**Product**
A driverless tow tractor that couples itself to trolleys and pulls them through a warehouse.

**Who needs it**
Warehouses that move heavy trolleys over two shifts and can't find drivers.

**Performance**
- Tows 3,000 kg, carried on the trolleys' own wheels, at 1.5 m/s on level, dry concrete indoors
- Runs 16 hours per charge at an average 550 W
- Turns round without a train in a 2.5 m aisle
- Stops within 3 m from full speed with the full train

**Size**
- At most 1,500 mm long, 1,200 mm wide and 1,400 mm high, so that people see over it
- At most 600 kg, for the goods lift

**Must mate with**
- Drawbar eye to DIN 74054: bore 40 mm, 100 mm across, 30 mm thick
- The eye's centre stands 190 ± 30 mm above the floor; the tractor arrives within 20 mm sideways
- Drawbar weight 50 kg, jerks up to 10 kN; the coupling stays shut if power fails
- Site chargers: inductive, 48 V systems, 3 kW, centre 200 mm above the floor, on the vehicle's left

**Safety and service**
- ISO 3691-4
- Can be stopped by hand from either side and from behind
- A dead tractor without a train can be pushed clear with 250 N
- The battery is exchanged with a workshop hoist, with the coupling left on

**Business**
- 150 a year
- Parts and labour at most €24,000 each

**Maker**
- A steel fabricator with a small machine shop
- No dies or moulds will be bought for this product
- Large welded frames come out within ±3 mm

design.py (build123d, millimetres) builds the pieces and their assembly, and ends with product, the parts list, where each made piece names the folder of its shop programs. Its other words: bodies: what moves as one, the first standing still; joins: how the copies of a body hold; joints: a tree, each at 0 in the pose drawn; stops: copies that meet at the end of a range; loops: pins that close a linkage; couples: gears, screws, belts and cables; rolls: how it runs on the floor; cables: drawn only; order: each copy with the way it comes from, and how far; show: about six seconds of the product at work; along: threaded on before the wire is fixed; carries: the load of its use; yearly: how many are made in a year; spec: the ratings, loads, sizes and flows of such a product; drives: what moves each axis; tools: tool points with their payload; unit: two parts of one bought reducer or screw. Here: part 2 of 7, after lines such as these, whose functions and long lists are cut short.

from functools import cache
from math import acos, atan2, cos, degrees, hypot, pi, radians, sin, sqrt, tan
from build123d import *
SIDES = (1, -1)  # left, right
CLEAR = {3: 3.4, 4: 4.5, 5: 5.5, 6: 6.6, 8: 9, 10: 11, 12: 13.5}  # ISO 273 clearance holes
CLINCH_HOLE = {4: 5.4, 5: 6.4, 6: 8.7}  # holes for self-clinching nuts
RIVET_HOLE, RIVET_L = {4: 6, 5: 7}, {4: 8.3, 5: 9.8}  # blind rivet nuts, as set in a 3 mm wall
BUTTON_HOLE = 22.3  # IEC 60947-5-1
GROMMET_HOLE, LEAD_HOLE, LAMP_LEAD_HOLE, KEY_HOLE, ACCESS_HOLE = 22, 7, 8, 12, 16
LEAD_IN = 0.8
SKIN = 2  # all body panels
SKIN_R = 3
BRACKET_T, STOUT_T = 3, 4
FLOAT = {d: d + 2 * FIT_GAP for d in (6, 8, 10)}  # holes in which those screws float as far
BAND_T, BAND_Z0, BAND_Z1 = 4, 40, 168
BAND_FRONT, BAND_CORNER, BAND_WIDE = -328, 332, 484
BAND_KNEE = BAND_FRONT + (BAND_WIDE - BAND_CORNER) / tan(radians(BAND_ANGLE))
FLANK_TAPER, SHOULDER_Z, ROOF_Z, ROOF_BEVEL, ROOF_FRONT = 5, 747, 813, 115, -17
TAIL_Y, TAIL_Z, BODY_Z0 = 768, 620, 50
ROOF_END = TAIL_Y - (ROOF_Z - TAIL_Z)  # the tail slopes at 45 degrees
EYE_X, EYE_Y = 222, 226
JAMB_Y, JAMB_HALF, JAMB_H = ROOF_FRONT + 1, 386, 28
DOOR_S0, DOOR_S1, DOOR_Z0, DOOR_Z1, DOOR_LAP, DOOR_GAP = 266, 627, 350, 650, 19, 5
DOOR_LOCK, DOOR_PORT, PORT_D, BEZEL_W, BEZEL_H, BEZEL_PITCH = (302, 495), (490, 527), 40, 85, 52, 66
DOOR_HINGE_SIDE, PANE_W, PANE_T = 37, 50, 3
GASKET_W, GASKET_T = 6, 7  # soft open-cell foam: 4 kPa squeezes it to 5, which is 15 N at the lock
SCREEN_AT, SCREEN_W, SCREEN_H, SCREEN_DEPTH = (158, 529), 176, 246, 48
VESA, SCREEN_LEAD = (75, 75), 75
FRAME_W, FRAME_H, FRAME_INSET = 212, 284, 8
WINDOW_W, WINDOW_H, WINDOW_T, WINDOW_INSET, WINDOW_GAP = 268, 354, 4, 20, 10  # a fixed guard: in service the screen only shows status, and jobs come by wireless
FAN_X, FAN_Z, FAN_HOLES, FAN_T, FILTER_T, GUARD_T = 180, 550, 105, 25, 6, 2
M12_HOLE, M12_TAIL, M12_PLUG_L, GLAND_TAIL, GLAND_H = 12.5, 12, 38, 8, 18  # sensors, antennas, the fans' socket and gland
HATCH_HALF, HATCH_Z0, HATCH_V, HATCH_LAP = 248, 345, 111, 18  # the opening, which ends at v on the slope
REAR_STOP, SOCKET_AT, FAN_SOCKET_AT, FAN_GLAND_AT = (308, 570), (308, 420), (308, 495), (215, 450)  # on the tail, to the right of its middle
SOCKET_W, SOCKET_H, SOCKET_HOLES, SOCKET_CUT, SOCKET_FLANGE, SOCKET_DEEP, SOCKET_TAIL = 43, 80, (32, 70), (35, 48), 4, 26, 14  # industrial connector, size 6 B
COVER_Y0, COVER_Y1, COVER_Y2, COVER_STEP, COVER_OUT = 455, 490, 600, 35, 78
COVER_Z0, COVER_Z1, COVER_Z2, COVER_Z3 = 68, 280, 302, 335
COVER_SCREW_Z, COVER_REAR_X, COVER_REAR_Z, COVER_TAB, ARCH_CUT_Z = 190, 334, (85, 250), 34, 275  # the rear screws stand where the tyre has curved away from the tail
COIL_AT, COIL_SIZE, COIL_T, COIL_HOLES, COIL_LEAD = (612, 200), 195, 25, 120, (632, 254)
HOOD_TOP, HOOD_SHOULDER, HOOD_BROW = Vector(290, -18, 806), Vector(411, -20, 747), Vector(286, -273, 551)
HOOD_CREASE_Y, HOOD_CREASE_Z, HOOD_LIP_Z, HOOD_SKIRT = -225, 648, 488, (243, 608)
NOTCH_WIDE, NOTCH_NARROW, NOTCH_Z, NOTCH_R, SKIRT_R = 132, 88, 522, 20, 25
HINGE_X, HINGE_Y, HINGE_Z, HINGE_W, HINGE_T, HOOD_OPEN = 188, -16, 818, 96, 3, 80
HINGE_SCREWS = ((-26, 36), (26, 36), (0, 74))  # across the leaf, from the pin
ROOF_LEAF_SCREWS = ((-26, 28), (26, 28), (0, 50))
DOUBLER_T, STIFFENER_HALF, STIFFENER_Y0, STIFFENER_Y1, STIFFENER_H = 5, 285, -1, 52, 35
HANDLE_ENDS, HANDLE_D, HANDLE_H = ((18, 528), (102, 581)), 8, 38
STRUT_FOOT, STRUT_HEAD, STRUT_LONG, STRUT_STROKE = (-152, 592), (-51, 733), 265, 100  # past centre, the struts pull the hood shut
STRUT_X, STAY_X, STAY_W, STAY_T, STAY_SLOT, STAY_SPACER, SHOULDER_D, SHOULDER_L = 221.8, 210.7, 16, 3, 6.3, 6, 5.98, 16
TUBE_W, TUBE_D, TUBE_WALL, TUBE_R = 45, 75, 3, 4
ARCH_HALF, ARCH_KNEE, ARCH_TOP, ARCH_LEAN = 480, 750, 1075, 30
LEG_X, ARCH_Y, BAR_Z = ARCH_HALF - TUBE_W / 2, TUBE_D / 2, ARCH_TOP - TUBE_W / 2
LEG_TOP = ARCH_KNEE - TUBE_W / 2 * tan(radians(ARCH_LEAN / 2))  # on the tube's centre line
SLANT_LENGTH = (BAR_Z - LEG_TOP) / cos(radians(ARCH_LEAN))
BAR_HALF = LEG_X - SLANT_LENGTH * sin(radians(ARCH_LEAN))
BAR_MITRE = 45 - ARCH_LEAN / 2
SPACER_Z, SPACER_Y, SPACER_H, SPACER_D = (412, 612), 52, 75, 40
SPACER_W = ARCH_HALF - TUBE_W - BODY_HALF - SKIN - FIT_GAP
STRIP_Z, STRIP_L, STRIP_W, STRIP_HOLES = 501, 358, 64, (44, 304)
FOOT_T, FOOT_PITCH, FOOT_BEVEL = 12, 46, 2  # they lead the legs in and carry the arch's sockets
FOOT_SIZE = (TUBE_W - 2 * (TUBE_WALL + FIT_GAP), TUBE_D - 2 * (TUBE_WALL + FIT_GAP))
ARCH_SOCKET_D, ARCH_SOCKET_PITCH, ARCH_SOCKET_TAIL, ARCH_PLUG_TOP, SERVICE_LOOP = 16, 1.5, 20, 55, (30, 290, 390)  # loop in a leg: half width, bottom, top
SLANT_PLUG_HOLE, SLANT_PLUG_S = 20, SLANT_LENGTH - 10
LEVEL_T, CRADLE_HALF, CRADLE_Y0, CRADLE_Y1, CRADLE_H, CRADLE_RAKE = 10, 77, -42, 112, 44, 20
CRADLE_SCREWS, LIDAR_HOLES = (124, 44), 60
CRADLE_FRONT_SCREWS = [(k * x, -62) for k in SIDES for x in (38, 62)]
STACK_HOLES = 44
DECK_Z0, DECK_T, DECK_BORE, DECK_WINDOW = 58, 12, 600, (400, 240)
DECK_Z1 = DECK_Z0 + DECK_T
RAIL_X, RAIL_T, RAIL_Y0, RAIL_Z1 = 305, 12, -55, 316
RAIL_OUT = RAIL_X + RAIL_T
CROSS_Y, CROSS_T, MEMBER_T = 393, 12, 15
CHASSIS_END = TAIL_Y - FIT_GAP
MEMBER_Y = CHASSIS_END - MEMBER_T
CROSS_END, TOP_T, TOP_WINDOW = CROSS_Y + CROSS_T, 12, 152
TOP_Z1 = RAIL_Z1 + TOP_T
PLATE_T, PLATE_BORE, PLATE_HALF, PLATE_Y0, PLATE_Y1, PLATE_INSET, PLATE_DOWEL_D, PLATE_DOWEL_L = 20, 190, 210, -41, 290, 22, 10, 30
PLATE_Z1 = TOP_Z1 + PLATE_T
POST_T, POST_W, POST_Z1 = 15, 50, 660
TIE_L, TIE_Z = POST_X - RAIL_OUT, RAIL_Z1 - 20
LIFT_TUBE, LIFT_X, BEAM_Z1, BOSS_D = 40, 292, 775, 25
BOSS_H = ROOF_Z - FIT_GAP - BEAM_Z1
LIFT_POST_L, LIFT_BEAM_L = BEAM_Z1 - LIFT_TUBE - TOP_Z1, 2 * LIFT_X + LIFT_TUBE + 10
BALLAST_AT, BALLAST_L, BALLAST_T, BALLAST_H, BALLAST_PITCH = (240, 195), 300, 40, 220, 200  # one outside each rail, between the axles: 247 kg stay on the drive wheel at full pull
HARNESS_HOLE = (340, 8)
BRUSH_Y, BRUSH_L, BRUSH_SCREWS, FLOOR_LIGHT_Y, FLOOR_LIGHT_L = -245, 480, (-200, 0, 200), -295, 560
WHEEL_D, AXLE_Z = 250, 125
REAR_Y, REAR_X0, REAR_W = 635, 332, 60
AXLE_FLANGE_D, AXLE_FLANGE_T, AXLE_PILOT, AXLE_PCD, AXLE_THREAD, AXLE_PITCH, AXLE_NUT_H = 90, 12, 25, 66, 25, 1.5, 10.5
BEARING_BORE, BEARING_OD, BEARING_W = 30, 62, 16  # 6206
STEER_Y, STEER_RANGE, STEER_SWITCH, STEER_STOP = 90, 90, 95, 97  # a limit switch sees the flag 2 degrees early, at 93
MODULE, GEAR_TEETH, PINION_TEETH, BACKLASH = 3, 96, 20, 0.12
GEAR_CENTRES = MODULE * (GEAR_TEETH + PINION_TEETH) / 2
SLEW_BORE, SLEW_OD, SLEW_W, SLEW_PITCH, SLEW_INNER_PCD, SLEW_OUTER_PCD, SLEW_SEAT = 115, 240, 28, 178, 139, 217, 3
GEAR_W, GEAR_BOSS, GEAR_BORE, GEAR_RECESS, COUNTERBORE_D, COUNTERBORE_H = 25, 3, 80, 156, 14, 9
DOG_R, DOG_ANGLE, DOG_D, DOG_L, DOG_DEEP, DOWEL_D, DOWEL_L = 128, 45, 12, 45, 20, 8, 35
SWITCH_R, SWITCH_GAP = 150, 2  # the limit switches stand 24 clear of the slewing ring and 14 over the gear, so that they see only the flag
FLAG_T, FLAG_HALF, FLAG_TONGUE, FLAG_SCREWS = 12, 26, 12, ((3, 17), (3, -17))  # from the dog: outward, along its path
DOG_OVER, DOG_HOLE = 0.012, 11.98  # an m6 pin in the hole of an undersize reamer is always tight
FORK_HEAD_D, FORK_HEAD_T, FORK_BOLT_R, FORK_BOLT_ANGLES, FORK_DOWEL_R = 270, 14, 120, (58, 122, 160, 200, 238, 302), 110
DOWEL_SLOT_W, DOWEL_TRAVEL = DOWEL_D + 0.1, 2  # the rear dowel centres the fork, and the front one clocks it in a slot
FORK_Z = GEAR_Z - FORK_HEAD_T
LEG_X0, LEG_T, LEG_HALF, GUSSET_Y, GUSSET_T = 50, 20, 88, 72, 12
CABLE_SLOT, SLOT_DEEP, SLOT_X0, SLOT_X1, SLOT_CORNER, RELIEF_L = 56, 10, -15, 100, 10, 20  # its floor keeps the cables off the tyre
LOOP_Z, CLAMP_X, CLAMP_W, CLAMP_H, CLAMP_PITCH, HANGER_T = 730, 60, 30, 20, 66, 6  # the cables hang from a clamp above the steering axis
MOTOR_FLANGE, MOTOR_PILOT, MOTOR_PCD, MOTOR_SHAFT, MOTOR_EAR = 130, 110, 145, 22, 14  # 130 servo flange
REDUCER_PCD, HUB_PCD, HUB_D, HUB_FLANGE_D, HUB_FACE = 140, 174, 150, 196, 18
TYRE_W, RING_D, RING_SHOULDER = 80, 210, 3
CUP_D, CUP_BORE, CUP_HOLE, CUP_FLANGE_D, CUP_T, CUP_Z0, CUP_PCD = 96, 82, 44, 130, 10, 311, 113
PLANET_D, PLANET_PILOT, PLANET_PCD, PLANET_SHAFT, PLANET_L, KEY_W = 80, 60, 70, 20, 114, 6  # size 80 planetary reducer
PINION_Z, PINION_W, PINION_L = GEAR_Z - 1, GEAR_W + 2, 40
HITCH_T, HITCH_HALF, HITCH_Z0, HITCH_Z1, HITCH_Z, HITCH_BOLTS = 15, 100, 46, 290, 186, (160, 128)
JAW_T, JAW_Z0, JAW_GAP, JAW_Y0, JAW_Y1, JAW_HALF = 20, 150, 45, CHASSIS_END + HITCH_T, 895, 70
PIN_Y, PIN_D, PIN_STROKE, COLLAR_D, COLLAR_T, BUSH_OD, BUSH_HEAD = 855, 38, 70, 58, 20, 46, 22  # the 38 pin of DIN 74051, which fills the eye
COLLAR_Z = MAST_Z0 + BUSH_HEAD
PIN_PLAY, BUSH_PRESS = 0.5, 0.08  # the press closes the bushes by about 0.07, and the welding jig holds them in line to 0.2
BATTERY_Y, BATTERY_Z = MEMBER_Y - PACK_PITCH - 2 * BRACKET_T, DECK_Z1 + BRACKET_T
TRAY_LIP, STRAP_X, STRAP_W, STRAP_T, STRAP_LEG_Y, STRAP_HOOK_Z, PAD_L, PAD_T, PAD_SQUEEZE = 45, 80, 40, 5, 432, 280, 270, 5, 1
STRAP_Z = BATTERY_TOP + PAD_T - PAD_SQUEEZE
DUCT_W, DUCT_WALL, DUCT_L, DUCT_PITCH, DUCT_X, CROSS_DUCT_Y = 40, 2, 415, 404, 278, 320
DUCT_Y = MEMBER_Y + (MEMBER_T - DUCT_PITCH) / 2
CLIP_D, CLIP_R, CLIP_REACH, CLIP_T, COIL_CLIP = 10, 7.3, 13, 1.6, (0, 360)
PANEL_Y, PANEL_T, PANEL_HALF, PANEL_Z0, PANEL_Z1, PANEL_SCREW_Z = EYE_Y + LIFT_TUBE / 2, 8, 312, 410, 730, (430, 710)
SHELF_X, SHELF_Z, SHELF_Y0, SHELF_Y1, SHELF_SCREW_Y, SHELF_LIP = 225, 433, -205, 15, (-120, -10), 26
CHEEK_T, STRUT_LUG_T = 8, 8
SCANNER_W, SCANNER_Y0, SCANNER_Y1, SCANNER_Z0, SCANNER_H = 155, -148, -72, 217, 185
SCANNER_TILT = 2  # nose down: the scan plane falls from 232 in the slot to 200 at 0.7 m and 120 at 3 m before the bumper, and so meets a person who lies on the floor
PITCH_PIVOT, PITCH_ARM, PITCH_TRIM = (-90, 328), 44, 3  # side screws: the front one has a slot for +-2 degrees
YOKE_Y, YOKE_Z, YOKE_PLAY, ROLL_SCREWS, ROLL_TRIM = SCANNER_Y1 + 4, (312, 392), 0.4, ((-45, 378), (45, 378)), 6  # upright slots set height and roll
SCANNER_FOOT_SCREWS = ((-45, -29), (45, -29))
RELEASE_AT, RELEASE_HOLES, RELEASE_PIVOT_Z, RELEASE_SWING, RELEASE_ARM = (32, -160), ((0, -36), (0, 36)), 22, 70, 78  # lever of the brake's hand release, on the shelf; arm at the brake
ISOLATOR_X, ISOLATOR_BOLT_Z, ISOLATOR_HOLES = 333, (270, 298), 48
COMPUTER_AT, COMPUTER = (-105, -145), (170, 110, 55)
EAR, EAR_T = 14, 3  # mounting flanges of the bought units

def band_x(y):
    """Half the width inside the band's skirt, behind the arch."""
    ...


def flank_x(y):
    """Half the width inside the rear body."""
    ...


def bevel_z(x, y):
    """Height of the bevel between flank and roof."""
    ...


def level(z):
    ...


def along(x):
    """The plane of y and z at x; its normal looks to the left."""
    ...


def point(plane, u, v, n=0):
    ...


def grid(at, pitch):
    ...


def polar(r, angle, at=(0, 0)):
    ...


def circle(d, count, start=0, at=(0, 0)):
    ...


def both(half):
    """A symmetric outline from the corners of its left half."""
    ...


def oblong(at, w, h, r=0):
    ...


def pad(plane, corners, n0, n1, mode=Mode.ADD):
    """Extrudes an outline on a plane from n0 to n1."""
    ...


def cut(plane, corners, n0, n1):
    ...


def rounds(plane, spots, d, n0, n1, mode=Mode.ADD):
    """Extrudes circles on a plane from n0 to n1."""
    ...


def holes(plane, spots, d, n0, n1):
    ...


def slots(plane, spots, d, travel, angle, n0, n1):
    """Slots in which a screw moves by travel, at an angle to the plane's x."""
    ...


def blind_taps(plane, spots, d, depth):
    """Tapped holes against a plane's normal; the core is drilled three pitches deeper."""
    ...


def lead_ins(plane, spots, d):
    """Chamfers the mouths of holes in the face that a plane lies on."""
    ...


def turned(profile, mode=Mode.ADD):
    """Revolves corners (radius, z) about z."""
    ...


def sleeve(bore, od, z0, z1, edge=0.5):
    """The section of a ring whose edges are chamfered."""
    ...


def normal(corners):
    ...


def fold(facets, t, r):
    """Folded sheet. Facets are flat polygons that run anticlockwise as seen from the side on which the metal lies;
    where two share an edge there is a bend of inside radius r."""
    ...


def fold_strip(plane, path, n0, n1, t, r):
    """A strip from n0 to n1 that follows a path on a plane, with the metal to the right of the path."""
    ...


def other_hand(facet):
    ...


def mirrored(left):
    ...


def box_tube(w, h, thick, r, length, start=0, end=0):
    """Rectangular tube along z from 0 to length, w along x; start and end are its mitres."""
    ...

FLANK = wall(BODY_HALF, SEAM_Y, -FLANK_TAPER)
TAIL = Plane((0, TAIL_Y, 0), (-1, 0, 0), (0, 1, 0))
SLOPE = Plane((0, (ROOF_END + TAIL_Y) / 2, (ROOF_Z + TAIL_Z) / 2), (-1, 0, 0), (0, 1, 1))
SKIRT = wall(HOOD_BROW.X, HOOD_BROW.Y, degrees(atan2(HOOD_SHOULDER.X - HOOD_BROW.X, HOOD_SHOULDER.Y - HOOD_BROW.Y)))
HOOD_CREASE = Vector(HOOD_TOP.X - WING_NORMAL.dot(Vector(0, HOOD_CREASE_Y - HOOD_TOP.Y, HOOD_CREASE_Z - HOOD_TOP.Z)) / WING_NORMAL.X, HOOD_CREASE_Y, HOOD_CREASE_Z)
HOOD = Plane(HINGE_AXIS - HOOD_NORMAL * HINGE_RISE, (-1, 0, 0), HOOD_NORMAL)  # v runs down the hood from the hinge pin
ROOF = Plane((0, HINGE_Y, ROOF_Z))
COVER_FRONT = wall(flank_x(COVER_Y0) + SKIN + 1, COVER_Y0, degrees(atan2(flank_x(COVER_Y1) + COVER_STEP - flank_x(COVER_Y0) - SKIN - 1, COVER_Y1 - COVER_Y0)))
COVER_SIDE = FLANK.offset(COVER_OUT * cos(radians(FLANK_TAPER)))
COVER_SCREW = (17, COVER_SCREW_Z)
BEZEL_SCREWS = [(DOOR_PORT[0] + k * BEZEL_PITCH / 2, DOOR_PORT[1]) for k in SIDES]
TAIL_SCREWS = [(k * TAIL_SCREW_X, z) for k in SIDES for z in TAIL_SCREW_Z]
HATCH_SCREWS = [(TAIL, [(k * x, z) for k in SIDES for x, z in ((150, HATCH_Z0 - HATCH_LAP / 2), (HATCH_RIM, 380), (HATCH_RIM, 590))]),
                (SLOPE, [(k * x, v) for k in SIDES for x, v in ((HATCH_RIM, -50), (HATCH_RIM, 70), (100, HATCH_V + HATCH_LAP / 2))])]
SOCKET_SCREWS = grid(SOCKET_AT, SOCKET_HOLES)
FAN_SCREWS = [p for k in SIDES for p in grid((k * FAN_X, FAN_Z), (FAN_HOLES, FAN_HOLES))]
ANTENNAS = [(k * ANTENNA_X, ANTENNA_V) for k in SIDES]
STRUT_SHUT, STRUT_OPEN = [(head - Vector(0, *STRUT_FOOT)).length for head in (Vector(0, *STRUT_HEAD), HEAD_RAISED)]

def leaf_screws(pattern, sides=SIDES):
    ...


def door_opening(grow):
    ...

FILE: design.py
def make_roof():
    shoulder_end = ROOF_END + ROOF_Z - SHOULDER_Z
    front, ridge = [(flank_x(y) - ROOF_BEVEL, y, ROOF_Z) for y in (ROOF_FRONT, ROOF_END)]
    edge = (flank_x(TAIL_Y), TAIL_Y, TAIL_Z)
    with BuildPart() as roof:
        fold([both([front, ridge]), both([ridge, (flank_x(shoulder_end), shoulder_end, SHOULDER_Z), edge]), both([edge, (edge[0], TAIL_Y, BODY_Z0)])], SKIN, SKIN_R)
        holes(ROOF, leaf_screws(ROOF_LEAF_SCREWS), CLEAR[5], -1, SKIN + 1)
        for k in SIDES:  # room for the hinges' knuckles
            cut(ROOF, oblong((k * HINGE_X, 0), HINGE_W + 4, 16, 2), -1, SKIN + 1)
        holes(level(ROOF_Z), [(k * EYE_X, EYE_Y) for k in SIDES], FLOAT[10], -1, SKIN + 1)
        holes(SLOPE, ANTENNAS, M12_HOLE, -1, SKIN + 1)
        cut(TAIL, both([(HITCH_HALF + 5, BODY_Z0 - 1), (HITCH_HALF + 5, HITCH_Z1 + 5, 8)]), -1, SKIN + 1)
        cut(TAIL, both([(HATCH_HALF, HATCH_Z0, 10), (HATCH_HALF, TAIL_Z + 10)]), -10, SKIN + 1)  # the battery packs are hoisted out here
        cut(SLOPE, both([(HATCH_HALF, HATCH_V, 10), (HATCH_HALF, SLOPE.to_local_coords(Vector(edge)).Y - 10)]), -10, SKIN + 1)
        holes(TAIL, [REAR_STOP], BUTTON_HOLE, -1, SKIN + 1)
        holes(TAIL, [FAN_SOCKET_AT], M12_HOLE, -1, SKIN + 1)
        cut(TAIL, oblong(SOCKET_AT, *SOCKET_CUT, 2), -1, SKIN + 1)
        holes(TAIL, SOCKET_SCREWS, CLINCH_HOLE[4], -1, SKIN + 1)
        for plane, spots in HATCH_SCREWS:
            holes(plane, spots, CLINCH_HOLE[5], -1, SKIN + 1)
        holes(TAIL, TAIL_SCREWS, FLOAT[6], -1, SKIN + 1)
        holes(TAIL, [(k * COVER_REAR_X, z) for k in SIDES for z in COVER_REAR_Z], CLINCH_HOLE[5], -1, SKIN + 1)
    return roof.part


def make_tail_hatch():
    half = HATCH_HALF + HATCH_LAP
    top = [tuple(point(SLOPE, -x, v, SKIN)) for x, v in ((HATCH_HALF, HATCH_V + HATCH_LAP), (half, HATCH_V))]
    knee = (half, TAIL_Y + SKIN, TAIL_Z + SKIN * tan(radians(45 / 2)))
    with BuildPart() as hatch:
        fold([both([*top, knee]), both([knee, (*knee[:2], HATCH_Z0 - HATCH_LAP)])], SKIN, SKIN_R + SKIN)
        for plane, spots in HATCH_SCREWS:
            holes(plane, spots, CLEAR[5], 1, 2 * SKIN + 1)
        for spots, d in (([(k * FAN_X, FAN_Z) for k in SIDES], 116), (FAN_SCREWS, CLEAR[4]), ([FAN_GLAND_AT], M12_HOLE)):
            holes(TAIL, spots, d, 1, 2 * SKIN + 1)
    return hatch.part


def make_roof_stiffener():
    """It carries the hood's hinges across the roof's front edge."""
    under = ROOF_Z - DOUBLER_T
    with BuildPart() as angle:
        fold_strip(Plane.YZ, [(STIFFENER_Y1, ROOF_Z - STIFFENER_H - DOUBLER_T), (STIFFENER_Y1, under), (STIFFENER_Y0, under)], -STIFFENER_HALF, STIFFENER_HALF, DOUBLER_T, DOUBLER_T)
        holes(ROOF, leaf_screws(ROOF_LEAF_SCREWS), 5, -DOUBLER_T, 0)
    return angle.part


def make_hood_jamb():
    """It closes the body's front edge behind the top of the hood; its x and y are the vehicle's x and z."""
    top = [(JAMB_HALF, bevel_z(JAMB_HALF, JAMB_Y + SKIN)), (flank_x(JAMB_Y + SKIN) - ROOF_BEVEL, ROOF_Z)]
    notch = [(HINGE_X + k * (HINGE_W / 2 + 2), z) for k, z in ((1, ROOF_Z), (1, ROOF_Z - 4), (-1, ROOF_Z - 4), (-1, ROOF_Z))]  # room for the hinges' knuckles
    with BuildPart() as jamb:
        pad(Plane.XY, both([*[(x, z - JAMB_H, 4) for x, z in top[::-1]], *top, *notch]), 0, SKIN)
    return jamb.part


def make_door():
    with BuildPart() as door:
        pad(Plane.XY, oblong(((DOOR_S0 + DOOR_S1) / 2, (DOOR_Z0 + DOOR_Z1) / 2), DOOR_S1 - DOOR_S0, DOOR_Z1 - DOOR_Z0, 4), 0, SKIN)
        holes(Plane.XY, [DOOR_PORT], PORT_D, 0, SKIN)
        holes(Plane.XY, BEZEL_SCREWS, CLINCH_HOLE[4], 0, SKIN)
        with BuildSketch():  # cut-out of a 19 mm cam lock
            with Locations(DOOR_LOCK):
                Circle(19.2 / 2)
                Rectangle(20, 16.2, mode=Mode.INTERSECT)
        extrude(amount=SKIN, mode=Mode.SUBTRACT)
    return door.part


def make_door_gasket():
    with BuildPart() as gasket:
        pad(Plane.XY, door_opening(4 + GASKET_W), 0, GASKET_T)
        cut(Plane.XY, door_opening(4), 0, GASKET_T)
    return gasket.part


def make_port_pane():
    with BuildPart() as pane:
        pad(Plane.XY, oblong(DOOR_PORT, PANE_W, PANE_W, 4), 0, PANE_T)
    return pane.part


def make_port_bezel():
    with BuildPart() as bezel:
        pad(Plane.XY, oblong(DOOR_PORT, BEZEL_W, BEZEL_H, 8), 0, SKIN)
        holes(Plane.XY, [DOOR_PORT], PORT_D, 0, SKIN)
        holes(Plane.XY, BEZEL_SCREWS, CLEAR[4], 0, SKIN)
    return bezel.part


def make_screen_frame():
    with BuildPart() as frame:
        pad(Plane.XY, oblong((0, 0), FRAME_W, FRAME_H, 6), 0, SKIN)
        cut(Plane.XY, oblong((0, 0), SCREEN_W, SCREEN_H, 2), 0, SKIN)
        holes(Plane.XY, grid((0, 0), (FRAME_W - 2 * FRAME_INSET, FRAME_H - 2 * FRAME_INSET)), CLEAR[4], 0, SKIN)
    return frame.part


def make_screen_tray():
    relief, corners = 2 * SKIN, [Vector(u, v, -SCREEN_DEPTH) for u, v in oblong((0, 0), SCREEN_W, SCREEN_H)][::-1]
    floor, walls = [], []
    for a, b in zip(corners, [*corners[1:], corners[0]]):
        way = (b - a).normalized()
        root = [a + way * relief, b - way * relief]
        floor += [root[0] + way.cross(Vector(0, 0, relief)), *root]
        walls.append([*root[::-1], *[p + Vector(0, 0, z) for p, z in ((root[0], relief), (a + way * 0.3, relief), (a + way * 0.3, SCREEN_DEPTH), (b - way * 0.3, SCREEN_DEPTH), (b - way * 0.3, relief), (root[1], relief))]])
    with BuildPart() as tray:
        fold([floor, *walls], SKIN, SKIN)
        holes(level(-SCREEN_DEPTH), grid((0, 0), VESA), CLEAR[4], -SKIN, 0)  # VESA 75
        holes(level(-SCREEN_DEPTH), [(0, -SCREEN_LEAD)], 20, -SKIN, 0)
    return tray.part


def make_screen_window():
    with BuildPart() as window:
        pad(Plane.XY, oblong((0, 0), WINDOW_W, WINDOW_H, 5), 0, WINDOW_T)
        holes(Plane.XY, grid((0, 0), (WINDOW_W - 2 * WINDOW_INSET, WINDOW_H - 2 * WINDOW_INSET)), 5, 0, WINDOW_T)
    return window.part


def cover_corners():
    """Upper corners of the left wheel cover: along the flank from front to rear, then along its outer wall."""
    end = TAIL_Y + SKIN
    inner = [Vector(flank_x(y) + SKIN + 1, y, z) for y, z in ((COVER_Y0, COVER_Z1), (COVER_Y2 - 5, COVER_Z3), (end, COVER_Z3))]
    outer = [Vector(flank_x(y) + COVER_OUT, y, COVER_Z2) for y in (COVER_Y2, end)]
    slant, step = normal([inner[0], outer[0], inner[1]]), Vector(flank_x(COVER_Y1) + COVER_STEP, COVER_Y1, COVER_Z1)
    return inner, [step - Vector(0, 0, slant.dot(step - inner[0]) / slant.Z), *outer]


def cover_wall():
    inner, outer = cover_corners()
    tops = [inner[0], *outer]
    foot = lambda p: Vector(p.X, p.Y, COVER_Z0)
    lap = Vector(COVER_REAR_X - 12, inner[2].Y, COVER_Z3)
    with BuildPart() as cover:
        fold([[foot(a), foot(b), b, a] for a, b in zip(tops, tops[1:])] + [[foot(tops[3]), foot(lap), lap, inner[2], tops[3]]], SKIN, SKIN_R)
        holes(COVER_FRONT, [COVER_SCREW], CLEAR[5], -1, SKIN + 1)
        holes(TAIL, [(-COVER_REAR_X, z) for z in COVER_REAR_Z], CLEAR[5], 1, 2 * SKIN + 1)
    return cover.part


def make_left_cover_wall():
    with BuildPart() as cover:
        add(cover_wall())
        holes(COVER_SIDE, grid(COIL_AT, (COIL_HOLES, COIL_HOLES)), CLEAR[5], -1, SKIN + 1)
        holes(COVER_SIDE, [COIL_LEAD], ACCESS_HOLE, -1, SKIN + 1)
    return cover.part


def make_right_cover_wall():
    with BuildPart() as cover:
        add(cover_wall())
        for s in (COIL_AT[0] - 20, COIL_AT[0] + 12):  # chevron vents
            cut(COVER_SIDE, [(s + 40, 262), (s - 8, 195), (s + 40, 128), (s + 44, 128), (s - 4, 195), (s + 44, 262)], -1, SKIN + 1)
        mirror(about=Plane.YZ, mode=Mode.REPLACE)
    return cover.part


def make_left_cover_top():
    inner, outer = cover_corners()
    with BuildPart() as top:
        fold([[inner[1], outer[1], outer[2], inner[2]], [inner[0], outer[0], outer[1], inner[1]]], SKIN, SKIN_R)
    return top.part


def make_right_cover_top():
    return mirrored(make_left_cover_top())


# ---------------------------------------------------------------- hood

def make_hood_centre():
    lip = both([(NOTCH_NARROW, HOOD_BROW.Y, NOTCH_Z), (NOTCH_WIDE, HOOD_BROW.Y, HOOD_LIP_Z), (HOOD_BROW.X, HOOD_BROW.Y, HOOD_LIP_Z), tuple(HOOD_BROW)])
    with BuildPart() as hood:
        fold([both([tuple(HOOD_CREASE), tuple(HOOD_TOP)]), both([tuple(HOOD_BROW), tuple(HOOD_CREASE)]), lip], SKIN, SKIN_R)
        fillet([hood.edges().sort_by_distance((x, HOOD_BROW.Y - SKIN / 2, z))[0] for x, z in both([(NOTCH_NARROW, NOTCH_Z), (NOTCH_WIDE, HOOD_LIP_Z)])], NOTCH_R)
        holes(HOOD, leaf_screws(HINGE_SCREWS), CLEAR[5], -1, SKIN + 1)
    return hood.part


def make_left_hood_wing():
    skirt = [HOOD_BROW, point(SKIRT, 0, HOOD_LIP_Z), point(SKIRT, *HOOD_SKIRT), HOOD_SHOULDER]
    with BuildPart() as wing:
        fold([[HOOD_TOP, HOOD_CREASE, HOOD_BROW, HOOD_SHOULDER], skirt], SKIN, SKIN_R)
        fillet(wing.edges().sort_by_distance(point(SKIRT, *HOOD_SKIRT, SKIN / 2))[0], SKIRT_R)
        holes(SKIRT, HANDLE_ENDS, CLEAR[5], -1, SKIN + 1)
    return wing.part


def make_right_hood_wing():
    return mirrored(make_left_hood_wing())


def make_hood_doubler():
    with BuildPart() as plate:
        pad(Plane.XY, oblong((0, 66), 92, 88, 5), -DOUBLER_T, 0)
        holes(Plane.XY, HINGE_SCREWS, 5, -DOUBLER_T, 0)
    return plate.part


def make_strut_lug():
    at = HOOD.to_local_coords(Vector(0, *STRUT_HEAD))
    root = [tuple(point(HOOD, 0, at.Y + k * 18, -DOUBLER_T))[1:] for k in SIDES]
    tip = [(*tuple(point(HOOD, 0, at.Y + k * 9, at.Z - 9))[1:], 6) for k in SIDES]
    with BuildPart() as lug:
        pad(Plane.XY, [*root, *tip[::-1]], 0, STRUT_LUG_T)
        holes(Plane.XY, [STRUT_HEAD], 5, 0, STRUT_LUG_T)
    return lug.part


def make_hood_stay():
    """It hangs on the strut's upper pin; the end of its slot stops the hood on the lower one."""
    near, far = STRUT_SHUT - 5, STRUT_OPEN - (STAY_SLOT - SHOULDER_D) / 2
    with BuildPart() as stay:
        with BuildSketch(level(-STAY_T / 2)):
            SlotCenterPoint(((far + 3) / 2, 0), (0, 0), STAY_W)
            SlotCenterPoint(((near + far) / 2, 0), (far, 0), STAY_SLOT, mode=Mode.SUBTRACT)
            Circle(STAY_SLOT / 2, mode=Mode.SUBTRACT)
        extrude(amount=STAY_T)
    return stay.part


# ---------------------------------------------------------------- arch

def make_arch_leg():
    """Stands on z = 0, with x looking outward; its holes are symmetric, so that it serves both sides."""
    face = along(0)
    with BuildPart() as leg:
        box_tube(TUBE_W, TUBE_D, TUBE_WALL, TUBE_R, LEG_TOP - BAND_Z1, 0, ARCH_LEAN / 2)
        bolts = [(k * (SPACER_Y - ARCH_Y), z - BAND_Z1) for z in SPACER_Z for k in SIDES]
        holes(face, bolts, CLEAR[8], -TUBE_W, 0)
        holes(face, bolts, ACCESS_HOLE, 0, TUBE_W)  # the key reaches in here, under the strip
        holes(face, grid((0, STRIP_Z - BAND_Z1), STRIP_HOLES), RIVET_HOLE[4], 0, TUBE_W)
    return leg.part


def make_arch_slant():
    with BuildPart() as slant:
        box_tube(TUBE_W, TUBE_D, TUBE_WALL, TUBE_R, SLANT_LENGTH, -ARCH_LEAN / 2, BAR_MITRE)
    return slant.part


def make_right_arch_slant():
    with BuildPart() as slant:
        add(make_arch_slant())
        holes(along(0), [(0, SLANT_PLUG_S)], SLANT_PLUG_HOLE, 0, TUBE_W)  # the lidar's leads are fished round the corner here
    return slant.part


def make_arch_bar():
    """Lies along z, with x looking up and y forward."""
    face = Plane((0, 0, BAR_HALF), (0, 0, 1), (1, 0, 0))
    with BuildPart() as bar:
        box_tube(TUBE_W, TUBE_D, TUBE_WALL, TUBE_R, 2 * BAR_HALF, -BAR_MITRE, BAR_MITRE)
        holes(face, grid((0, 0), CRADLE_SCREWS), RIVET_HOLE[5], 0, TUBE_W)
        holes(face, grid((0, 0), (STACK_HOLES, STACK_HOLES)), RIVET_HOLE[4], -TUBE_W, 0)
        holes(Plane.XZ, [(0, BAR_HALF)], GROMMET_HOLE, 0, TUBE_D)  # the leads of lidar and stack light
    return bar.part


def arch_foot_blank():
    with BuildPart() as blank:
        pad(Plane.XY, oblong((0, 0), *FOOT_SIZE, TUBE_R), 0, FOOT_T)
        holes(Plane.XY, [(0, k * FOOT_PITCH / 2) for k in SIDES], CLEAR[6], 0, FOOT_T)
        holes(Plane.XY, [(0, 0)], ARCH_SOCKET_D, 0, FOOT_T)  # M16 x 1.5
    return blank.part


def make_arch_foot():
    with BuildPart() as foot:
        add(arch_foot_blank())
        chamfer(foot.faces().sort_by(Axis.Z)[-1].outer_wire().edges(), FOOT_BEVEL)
    return foot.part


def make_arch_spacer():
    with BuildPart() as spacer:
        Box(SPACER_W, SPACER_D, SPACER_H)
        holes(along(0), [(0, 0)], CLEAR[8], -SPACER_W, SPACER_W)
    return spacer.part


def make_bright_strip():
    with BuildPart() as strip:
        with BuildSketch():
            SlotOverall(STRIP_L, STRIP_W, rotation=90)
        extrude(amount=SKIN)
        holes(Plane.XY, grid((0, 0), STRIP_HOLES), CLEAR[4], 0, SKIN)
    return strip.part


def make_levelling_plate():
    with BuildPart() as plate:
        pad(Plane.XY, [(-72, -72, 14), (72, -72, 14), (72, 62, 14), (-72, 62, 14)], 0, LEVEL_T)
        holes(Plane.XY, grid((0, 0), CRADLE_SCREWS), CLEAR[5], 0, LEVEL_T)
        holes(Plane.XY, CRADLE_FRONT_SCREWS, 4, 0, LEVEL_T)
        holes(Plane.XY, grid((0, 0), (LIDAR_HOLES, LIDAR_HOLES)), 12, 0, LEVEL_T)  # room for the lidar's screws
    return plate.part


def make_lidar_cradle():
    y0, y1, t = CRADLE_Y0 - ARCH_Y, CRADLE_Y1 - ARCH_Y, BRACKET_T
    floor = [(x, y, t) for x, y in ((CRADLE_HALF, y0), (-CRADLE_HALF, y0), (-CRADLE_HALF, y1), (CRADLE_HALF, y1))]
    rise = [(y0, t), (y1, t), (y1, t + 8), (y1 - CRADLE_RAKE, t + CRADLE_H), (y0 + CRADLE_RAKE, t + CRADLE_H), (y0, t + 8)]
    cheek = [(CRADLE_HALF, y, z) for y, z in rise]
    with BuildPart() as cradle:
        fold([floor, cheek, other_hand(cheek)], t, t)
        holes(Plane.XY, grid((0, 0), CRADLE_SCREWS) + grid((0, 0), (LIDAR_HOLES, LIDAR_HOLES)), CLEAR[5], 0, t)
        holes(Plane.XY, CRADLE_FRONT_SCREWS, CLEAR[4], 0, t)
        with BuildSketch(along(-CRADLE_HALF - t)):  # raked slots
            for k in SIDES:
                with Locations(*[((y0 + y1) / 2 + k * s, t + 27) for s in (32, 48)]):
                    SlotOverall(24, 4, rotation=90 + k * 25)
        extrude(amount=2 * (CRADLE_HALF + t), mode=Mode.SUBTRACT)
    return cradle.part


# ---------------------------------------------------------------- chassis

STEER_AT = (0, STEER_Y)
CUP_AT = (-GEAR_CENTRES, STEER_Y)
STOP_ANGLE = STEER_STOP + degrees(acos(1 - ((DOG_D + 13) / 2) ** 2 / (2 * DOG_R ** 2)))  # the dog meets an M8 screw's head
STOP_SCREWS = [polar(DOG_R, DOG_ANGLE + k * STOP_ANGLE, STEER_AT) for k in SIDES]
LIMIT_SWITCHES = [polar(SWITCH_R, DOG_ANGLE + k * STEER_SWITCH, STEER_AT) for k in SIDES]

SLEW_BOLTS = circle(SLEW_OUTER_PCD, 12, 15, STEER_AT)
AXLE_BOLTS = circle(AXLE_PCD, 4, 45, (REAR_Y, AXLE_Z))
ISOLATOR_Y = round(point(FLANK, *DOOR_PORT).Y)
ISOLATOR_BOLTS = [(ISOLATOR_Y + k * 22, z) for k in SIDES for z in ISOLATOR_BOLT_Z]
STRAP_BOLTS = [(k * STRAP_X, MEMBER_Y + MEMBER_T / 2) for k in SIDES]
BALLAST_BOLTS = [(BALLAST_AT[0] + k * BALLAST_PITCH / 2, BALLAST_AT[1]) for k in SIDES]
PLATE_BOLTS = both([*[(PLATE_HALF - PLATE_INSET, y) for y in (PLATE_Y0 + PLATE_INSET, 185, PLATE_Y1 - PLATE_INSET)], (60, PLATE_Y1 - PLATE_INSET)])
PLATE_DOWELS, PLATE_DOWEL_SLIP = [(PLATE_HALF - PLATE_INSET, STEER_Y), (0, PLATE_Y1 - PLATE_INSET)], PLATE_DOWEL_D + 0.1
DUCT_SCREWS = [(k * x, y) for x, y in ((DUCT_PITCH / 2, CROSS_DUCT_Y), (DUCT_X, DUCT_Y - DUCT_PITCH / 2), (DUCT_X, DUCT_Y + DUCT_PITCH / 2)) for k in SIDES]
CLAMP_HOLES = [(0, k * CLAMP_PITCH / 2) for k in SIDES]
CLAMP_SCREWS = [(CLAMP_X, STEER_Y + y) for x, y in CLAMP_HOLES]
PANEL_SCREWS = [(k * LIFT_X, z) for k in SIDES for z in PANEL_SCREW_Z]
SHELF_SCREWS = [(y, SHELF_Z - SHELF_LIP + 9) for y in SHELF_SCREW_Y]
FORK_BOLTS = [polar(FORK_BOLT_R, a) for a in FORK_BOLT_ANGLES]
FORK_DOWELS = [(0, k * FORK_DOWEL_R) for k in SIDES]
GEAR_BOLTS, DOG_AT = circle(SLEW_INNER_PCD, 12, 15), polar(DOG_R, DOG_ANGLE)
FLAG = Plane((*DOG_AT, GEAR_W), (*polar(1, DOG_ANGLE), 0), (0, 0, 1))  # on the gear
REDUCER_BOLTS, MOTOR_BOLTS, HUB_BOLTS = circle(REDUCER_PCD, 8, 22.5), circle(MOTOR_PCD, 4, 45), circle(HUB_PCD, 8)
SLEW_PILOT, LEG_BORE, DOWEL_SLIP = SLEW_OD + 0.16, MOTOR_PILOT + 0.04, DOWEL_D + 0.05


def ear_holes(at, size):
    """Screws of a bought unit with a flange above and below."""
    return grid(at, (size[0] - 30, size[1] + EAR)) if size[0] > 100 else [(at[0], at[1] + k * (size[1] + EAR) / 2) for k in SIDES]


COMPUTER_SCREWS = [(COMPUTER_AT[0] + v, COMPUTER_AT[1] + u) for u, v in ear_holes((0, 0), (COMPUTER[1], COMPUTER[0]))]
RELEASE_SCREWS = [(RELEASE_AT[0] + u, RELEASE_AT[1] + v) for u, v in RELEASE_HOLES]
SCANNER_HOLES = [PITCH_PIVOT, polar(-PITCH_ARM, 0, PITCH_PIVOT)]  # in each side of the scanner, as if it stood level
PITCH_SCREWS = [PITCH_PIVOT, polar(-PITCH_ARM, SCANNER_TILT, PITCH_PIVOT)]
YOKE_HALF = (SCANNER_W + YOKE_PLAY) / 2


def make_deck():
    gap, end = 0.1, CROSS_END
    half = [(BAND_CORNER - gap, BAND_FRONT + gap, 8), (BAND_WIDE - gap, BAND_KNEE, 8), (band_x(end) - gap, end, 5), (RAIL_OUT + 8, end, 10), (RAIL_OUT + 8, CHASSIS_END, 3)]
    with BuildPart() as deck:
        pad(level(DECK_Z0), both(half), 0, DECK_T)
        holes(level(DECK_Z0), [STEER_AT], DECK_BORE, 0, DECK_T)  # the traction motor swings in here
        cut(level(DECK_Z0), oblong((0, BATTERY_Y), *DECK_WINDOW, 30), 0, DECK_T)  # it lightens the tail; the battery tray closes it
        holes(level(DECK_Z0), [(k * HARNESS_HOLE[0], HARNESS_HOLE[1]) for k in SIDES], 24, 0, DECK_T)
        holes(level(DECK_Z0), [(x, BRUSH_Y) for x in BRUSH_SCREWS], 5, 0, DECK_T)
    return deck.part


def make_rail():
    """Lies flat: its x and y are the vehicle's y and z."""
    with BuildPart() as rail:
        pad(Plane.XY, [(RAIL_Y0, DECK_Z1), (MEMBER_Y, DECK_Z1), (MEMBER_Y, RAIL_Z1), (RAIL_Y0, RAIL_Z1)], 0, RAIL_T)
        holes(Plane.XY, [(REAR_Y, AXLE_Z)], AXLE_PILOT, 0, RAIL_T)
        holes(Plane.XY, AXLE_BOLTS, CLEAR[10], 0, RAIL_T)
        holes(Plane.XY, ISOLATOR_BOLTS, 6, 0, RAIL_T)
        holes(Plane.XY, BALLAST_BOLTS, 10, 0, RAIL_T)
    return rail.part


def make_cross_wall():
    with BuildPart() as plate:
        pad(Plane.XY, oblong((0, (DECK_Z1 + RAIL_Z1) / 2), 2 * RAIL_X, RAIL_Z1 - DECK_Z1), 0, CROSS_T)
        holes(Plane.XY, [(k * 150, 200) for k in SIDES], 80, 0, CROSS_T)  # hand holes
        for k in SIDES:  # the battery straps hook in here
            cut(Plane.XY, oblong((k * STRAP_X, STRAP_HOOK_Z + STRAP_T - CROSS_T / 2), STRAP_W + 6, CROSS_T, 2), 0, CROSS_T)
    return plate.part


def make_rear_member():
    """Its two ears take the screws of the battery straps."""
    top = lambda z: Plane((0, z, MEMBER_T / 2), (1, 0, 0), (0, 1, 0))
    ear = [(STRAP_X + k * MEMBER_T, z, r) for k, z, r in ((1, TOP_Z1, 10), (1, STRAP_Z, 2), (-1, STRAP_Z, 2), (-1, TOP_Z1, 10))]
    with BuildPart() as plate:
        pad(Plane.XY, both([(RAIL_OUT, DECK_Z1), (RAIL_OUT, TOP_Z1), *ear]), 0, MEMBER_T)
        holes(Plane.XY, grid((0, HITCH_Z), HITCH_BOLTS), 12, 0, MEMBER_T)
        holes(Plane.XY, TAIL_SCREWS, 6, 0, MEMBER_T)
        blind_taps(top(STRAP_Z), [(k * STRAP_X, 0) for k in SIDES], 6, 14)
        blind_taps(top(TOP_Z1), [(k * DUCT_X, 0) for k in SIDES], 5, 11)
    return plate.part


def make_top_deck():
    """The drive plate is bolted over its window, through which the steering gear is lowered."""
    with BuildPart() as deck:
        pad(Plane.XY, both([(RAIL_OUT, PLATE_Y0), (RAIL_OUT, CROSS_Y + CROSS_T / 2)]), 0, TOP_T)
        cut(Plane.XY, both([(TOP_WINDOW, PLATE_Y0 - 1), (TOP_WINDOW, STEER_Y + TOP_WINDOW, 70)]), 0, TOP_T)
        holes(Plane.XY, [CUP_AT], CUP_D + 10, 0, TOP_T)
        holes(Plane.XY, PLATE_BOLTS, 10, 0, TOP_T)
        holes(Plane.XY, PLATE_DOWELS, PLATE_DOWEL_SLIP, 0, TOP_T)
        holes(Plane.XY, [*DUCT_SCREWS[:4], COIL_CLIP], 5, 0, TOP_T)
    return deck.part


def make_drive_plate():
    with BuildPart() as plate:
        pad(Plane.XY, both([(PLATE_HALF, PLATE_Y0, 10), (PLATE_HALF, PLATE_Y1, 10)]), 0, PLATE_T)
        rounds(Plane.XY, [CUP_AT], CUP_FLANGE_D + 20, 0, PLATE_T)
        holes(Plane.XY, [STEER_AT], PLATE_BORE, 0, PLATE_T)
        holes(Plane.XY, [STEER_AT], SLEW_PILOT, 0, SLEW_SEAT)  # pilot of the slewing bearing
        holes(Plane.XY, [CUP_AT], CUP_D, 0, PLATE_T)
        holes(Plane.XY, SLEW_BOLTS + STOP_SCREWS + circle(CUP_PCD, 4, 45, CUP_AT) + list(SCANNER_FOOT_SCREWS), 8, 0, PLATE_T)
        holes(Plane.XY, LIMIT_SWITCHES, 12, 0, PLATE_T)  # M12 x 1
        holes(Plane.XY, PLATE_BOLTS, CLEAR[10], 0, PLATE_T)
        holes(Plane.XY, PLATE_DOWELS, PLATE_DOWEL_D, 0, PLATE_T)
    return plate.part


def make_post_tie():
    with BuildPart() as tie:
        pad(Plane.XY, oblong((0, 0), POST_T, POST_W), 0, TIE_L)
    return tie.part


def make_arch_post():
    with BuildPart() as post:
        pad(Plane.XY, oblong((0, 0), POST_T, POST_W), 0, POST_Z1 - BAND_Z1)
        holes(along(0), [(0, z - BAND_Z1) for z in SPACER_Z], FLOAT[8], -POST_T, POST_T)
    return post.part


def make_lifting_post():
    with BuildPart() as post:
        box_tube(LIFT_TUBE, LIFT_TUBE, TUBE_WALL, TUBE_R, LIFT_POST_L)
        holes(Plane.XZ, [(0, z - TOP_Z1) for z in PANEL_SCREW_Z], RIVET_HOLE[5], -LIFT_TUBE, 0)
    return post.part


def make_lifting_beam():
    with BuildPart() as beam:
        box_tube(LIFT_TUBE, LIFT_TUBE, TUBE_WALL, TUBE_R, LIFT_BEAM_L)
    return beam.part


def make_lifting_boss():
    with BuildPart() as boss:
        rounds(Plane.XY, [(0, 0)], BOSS_D, 0, BOSS_H)
        blind_taps(level(BOSS_H), [(0, 0)], 10, 20)
    return boss.part


def make_shelf_cheek():
    y, z = STRUT_FOOT
    with BuildPart() as cheek:
        pad(Plane.XY, [(SHELF_Y1, TOP_Z1), (SHELF_Y1, SHELF_Z + 10, 10), (y - 10, z + 26, 10), (y - 10, SHELF_Z - SHELF_LIP - 10, 10), (PLATE_Y0 + 5, TOP_Z1)], 0, CHEEK_T)
        holes(Plane.XY, [STRUT_FOOT], 5, 0, CHEEK_T)
        holes(Plane.XY, SHELF_SCREWS, CLEAR[4], 0, CHEEK_T)
    return cheek.part


def make_cable_hanger():
    """It reaches forward from the lifting beam and carries the clamp of the traction motor's cables."""
    front = STEER_Y - CLAMP_PITCH / 2 - 12
    with BuildPart() as hanger:
        pad(Plane.XY, [(CLAMP_X + k * CLAMP_W / 2, *corner) for k, *corner in ((1, front, 5), (1, EYE_Y - LIFT_TUBE / 2), (-1, EYE_Y - LIFT_TUBE / 2), (-1, front, 5))], 0, HANGER_T)
        holes(Plane.XY, CLAMP_SCREWS, CLEAR[6], 0, HANGER_T)
    return hanger.part


def make_ballast_bar():
    with BuildPart() as bar:
        Box(BALLAST_T, BALLAST_H, BALLAST_L)
        holes(along(0), [(0, k * BALLAST_PITCH / 2) for k in SIDES], CLEAR[10], -BALLAST_T, BALLAST_T)
    return bar.part


# ---------------------------------------------------------------- rear wheels

AXLE_SHOULDER = REAR_X0 - RAIL_OUT
AXLE_END = AXLE_SHOULDER + REAR_W + 14
AXLE_PROFILE = [(AXLE_THREAD / 2 - 1.2, AXLE_END), (AXLE_THREAD / 2, AXLE_END - 1.2), (AXLE_THREAD / 2, AXLE_SHOULDER + REAR_W - 4), (BEARING_BORE / 2 - 1, AXLE_SHOULDER + REAR_W - 4),
                (BEARING_BORE / 2, AXLE_SHOULDER + REAR_W - 5), (BEARING_BORE / 2, AXLE_SHOULDER), (19, AXLE_SHOULDER), (19, AXLE_FLANGE_T), (AXLE_FLANGE_D / 2 - 1, AXLE_FLANGE_T),
                (AXLE_FLANGE_D / 2, AXLE_FLANGE_T - 1), (AXLE_FLANGE_D / 2, 1), (AXLE_FLANGE_D / 2 - 1, 0), (AXLE_PILOT / 2 - 0.02, 0), (AXLE_PILOT / 2 - 0.02, -9), (AXLE_PILOT / 2 - 1.02, -10)]
SPACER_PROFILE = sleeve(BEARING_BORE + 0.3, 38, 0, REAR_W - 2 * BEARING_W)


def make_stub_axle():
    with BuildPart() as axle:
        turned([(0, AXLE_END), *AXLE_PROFILE, (0, AXLE_PROFILE[-1][1])])
        holes(Plane.XY, circle(AXLE_PCD, 4, 45), 10, 0, AXLE_FLANGE_T)
    return axle.part


def make_bearing_spacer():
    with BuildPart() as spacer:
        turned(SPACER_PROFILE)
    return spacer.part


# ---------------------------------------------------------------- steered drive

GEAR_TIP, PINION_TIP = MODULE * (GEAR_TEETH + 2) / 2, MODULE * (PINION_TEETH + 2) / 2
GEAR_TOP = GEAR_W + GEAR_BOSS + 5
GEAR_PROFILE = [(GEAR_RECESS / 2 + 0.5, 0), (GEAR_TIP, 0), (GEAR_TIP, GEAR_W), (82, GEAR_W), (82, GEAR_W + GEAR_BOSS), (SLEW_BORE / 2 - 0.02, GEAR_W + GEAR_BOSS), (SLEW_BORE / 2 - 0.02, GEAR_TOP - 1),
                (SLEW_BORE / 2 - 1.02, GEAR_TOP), (GEAR_BORE / 2 + 2, GEAR_TOP), (GEAR_BORE / 2, GEAR_TOP - 2), (GEAR_BORE / 2, COUNTERBORE_H + 2),
                (GEAR_BORE / 2 + 2, COUNTERBORE_H), (GEAR_RECESS / 2, COUNTERBORE_H), (GEAR_RECESS / 2, 0.5)]
PINION_BORE = PLANET_SHAFT + 0.02
PINION_PROFILE = [(PINION_BORE / 2 + 0.5, 0), (PINION_TIP, 0), (PINION_TIP, PINION_W), (20, PINION_W), (20, PINION_L - 1), (19, PINION_L), (PINION_BORE / 2 + 0.5, PINION_L), (PINION_BORE / 2, PINION_L - 0.5), (PINION_BORE / 2, 0.5)]
KEYWAY_TO = PLANET_SHAFT / 2 + 2.8  # DIN 6885
CUP_H = PLATE_Z1 - CUP_Z0
CUP_PROFILE = [(CUP_HOLE / 2, 0), (CUP_D / 2 - 1.02, 0), (CUP_D / 2 - 0.02, 1), (CUP_D / 2 - 0.02, CUP_H), (CUP_FLANGE_D / 2 - 0.5, CUP_H), (CUP_FLANGE_D / 2, CUP_H + 0.5), (CUP_FLANGE_D / 2, CUP_H + CUP_T - 0.5),
               (CUP_FLANGE_D / 2 - 0.5, CUP_H + CUP_T), (CUP_BORE / 2 + 1, CUP_H + CUP_T), (CUP_BORE / 2, CUP_H + CUP_T - 1), (CUP_BORE / 2, CUP_T), (PLANET_PILOT / 2 + 0.52, CUP_T), (PLANET_PILOT / 2 + 0.02, CUP_T - 0.5),
               (PLANET_PILOT / 2 + 0.02, CUP_T - 3.5), (CUP_HOLE / 2, CUP_T - 3.5)]
RING_FLOOR = COUNTERBORE_H - TYRE_W / 2
TYRE_SEAT, RING_FACE = RING_D / 2 + 0.04, -TYRE_W / 2 - RING_SHOULDER  # the tyre is pressed over a straight knurl, against a shoulder
RING_PROFILE = [(HUB_FLANGE_D / 2 - 2, RING_FACE), (TYRE_SEAT + RING_SHOULDER - 0.5, RING_FACE), (TYRE_SEAT + RING_SHOULDER, RING_FACE + 0.5), (TYRE_SEAT + RING_SHOULDER, -TYRE_W / 2),
                (TYRE_SEAT, -TYRE_W / 2), (TYRE_SEAT, TYRE_W / 2 - 1), (TYRE_SEAT - 1, TYRE_W / 2), (HUB_FLANGE_D / 2 + 1.5, TYRE_W / 2),
                (HUB_FLANGE_D / 2 + 0.5, TYRE_W / 2 - 1), (HUB_FLANGE_D / 2 + 0.5, HUB_FACE), (HUB_D / 2 + 1.02, HUB_FACE), (HUB_D / 2 + 0.02, HUB_FACE - 1), (HUB_D / 2 + 0.02, RING_FLOOR + 1),
                (HUB_D / 2 + 1.02, RING_FLOOR), (HUB_FLANGE_D / 2 - 3, RING_FLOOR), (HUB_FLANGE_D / 2 - 3, RING_FACE + 1)]


def spur_gear(profile, teeth, width):
    """Turns a blank and gives it 20 degree involute teeth, one of which points along x."""
    pitch_r = MODULE * teeth / 2
    base, root, tip = pitch_r * cos(radians(20)), pitch_r - 1.25 * MODULE, pitch_r + MODULE
    involute = lambda r: degrees(sqrt(r * r / base ** 2 - 1) - acos(base / r))
    half_tooth = lambda r: degrees((pi * MODULE / 2 - BACKLASH) / (2 * pitch_r)) + involute(pitch_r) - involute(r)
    start, step, edges = max(base, root + 0.8), 360 / teeth, []
    flank = [(r, half_tooth(r)) for r in (start, (start + tip) / 2, tip)]
    foot = (root, flank[0][1] + degrees(0.6 / root))
    for k in range(teeth):
        at = lambda r, a: Vector(*polar(r, k * step + a))
        edges += [Edge.make_line(at(foot[0], -foot[1]), at(start, -flank[0][1])), Edge.make_three_point_arc(*[at(r, -a) for r, a in flank]),
                  Edge.make_three_point_arc(at(tip, -flank[2][1]), at(tip, 0), at(tip, flank[2][1])), Edge.make_three_point_arc(*[at(r, a) for r, a in flank[::-1]]),
                  Edge.make_line(at(start, flank[0][1]), at(*foot)), Edge.make_line(at(*foot), at(root, step - foot[1]))]
    extrude(Face(Wire(edges), [Wire.make_circle(root - 3)]), width, dir=(0, 0, 1))
    turned([(min(r, root - 1), z) for r, z in profile])


def make_steering_gear():
    with BuildPart() as gear:
        spur_gear(GEAR_PROFILE, GEAR_TEETH, GEAR_W)
        holes(Plane.XY, GEAR_BOLTS, CLEAR[8], 0, GEAR_TOP)
        holes(Plane.XY, FORK_BOLTS, 10, 0, GEAR_W)
        holes(Plane.XY, FORK_DOWELS, DOWEL_D, 0, GEAR_W)
        blind_taps(FLAG, FLAG_SCREWS, 5, 11)
        holes(Plane.XY, [DOG_AT], DOG_HOLE, GEAR_W - DOG_DEEP, GEAR_W)  # blind: the dog is caught between its bottom and the drive plate
        with Locations((*DOG_AT, GEAR_W - DOG_DEEP)):
            Cone(0, DOG_HOLE / 2, DOG_HOLE / 2 / tan(radians(118 / 2)), align=(Align.CENTER, Align.CENTER, Align.MAX), mode=Mode.SUBTRACT)
    return gear.part


def make_limit_flag():
    """It straddles the dog, which is its origin; its tongue passes under the limit switches."""
    inner, tip, notch = SLEW_OD / 2 + 3 - DOG_R, SWITCH_R + 8 - DOG_R, DOG_D / 2 + 0.5
    half = [(tip, FLAG_TONGUE / 2), (tip - 18, FLAG_TONGUE / 2, 2), (tip - 21, FLAG_HALF, 3), (inner, FLAG_HALF), (inner, notch), (notch, notch, 4)]
    with BuildPart() as flag:
        pad(Plane.XY, [*half, *[(x, -y, *r) for x, y, *r in reversed(half)]], 0, FLAG_T)
        holes(Plane.XY, FLAG_SCREWS, CLEAR[5], 0, FLAG_T)
    return flag.part


def make_steering_pinion():
    with BuildPart() as pinion:
        spur_gear(PINION_PROFILE, PINION_TEETH, PINION_W)
        cut(Plane.XY, oblong((KEYWAY_TO / 2, 0), KEYWAY_TO, KEY_W), 0, PINION_L)
    return pinion.part


def make_steering_cup():
    with BuildPart() as cup:
        turned(CUP_PROFILE)
        holes(Plane.XY, circle(PLANET_PCD, 4, 45), CLEAR[6], 0, CUP_T)
        holes(level(CUP_H), circle(CUP_PCD, 4, 45), CLEAR[8], 0, CUP_T)
    return cup.part


def fork_head_blank(thick):
    with BuildPart() as blank:
        rounds(Plane.XY, [(0, 0)], FORK_HEAD_D, 0, thick)
        cut(Plane.XY, oblong((SLOT_X1 + CABLE_SLOT / 2, 0), CABLE_SLOT, CABLE_SLOT + 12, 4), 0, thick)  # the cables drop to the motor here
        holes(Plane.XY, FORK_BOLTS, CLEAR[10], 0, thick)
    return blank.part


def make_fork_head():
    with BuildPart() as head:
        add(fork_head_blank(FORK_HEAD_T))
        cut(level(FORK_HEAD_T), oblong((SLOT_X0 + FORK_HEAD_D / 2, 0), FORK_HEAD_D, CABLE_SLOT, SLOT_CORNER), -SLOT_DEEP, 0)  # the motor's cables lie in here
        holes(Plane.XY, FORK_DOWELS[:1], DOWEL_SLIP, 0, FORK_HEAD_T)
        lead_ins(level(FORK_HEAD_T), FORK_DOWELS[:1], DOWEL_SLIP)
        slots(Plane.XY, FORK_DOWELS[1:], DOWEL_SLOT_W, DOWEL_TRAVEL, 90, 0, FORK_HEAD_T)
        chamfer(head.edges(Select.LAST).group_by(Axis.Z)[-1], LEAD_IN)
    return head.part


def make_fork_leg():
    """Lies flat about the wheel's axis, with the reducer's face on z = 0."""
    top = FORK_Z - AXLE_Z
    with BuildPart() as leg:
        pad(Plane.XY, both([(LEG_HALF, top), (LEG_HALF, -LEG_HALF, 70)]), 0, LEG_T)
        holes(Plane.XY, [(0, 0)], LEG_BORE, 0, LEG_T)  # pilots both motor and reducer
        holes(Plane.XY, REDUCER_BOLTS, CLEAR[8], 0, LEG_T)
        holes(Plane.XY, REDUCER_BOLTS, COUNTERBORE_D, LEG_T - COUNTERBORE_H, LEG_T)
        holes(Plane.XY, MOTOR_BOLTS, 8, 0, LEG_T)
    return leg.part


def make_fork_gusset():
    with BuildPart() as gusset:
        pad(Plane.XY, [(0, -8), (8, 0), (34, 0), (34, -12), (8, -75), (0, -75)], 0, GUSSET_T)
    return gusset.part


def make_wheel_ring():
    with BuildPart() as ring:
        turned(RING_PROFILE)
        holes(level(-TYRE_W / 2), HUB_BOLTS, CLEAR[8], 0, TYRE_W)
    return ring.part


# ---------------------------------------------------------------- hitch

PIN_L, SHANK_R = COLLAR_Z - JAW_Z0 + 2, (PIN_D - PIN_PLAY) / 2
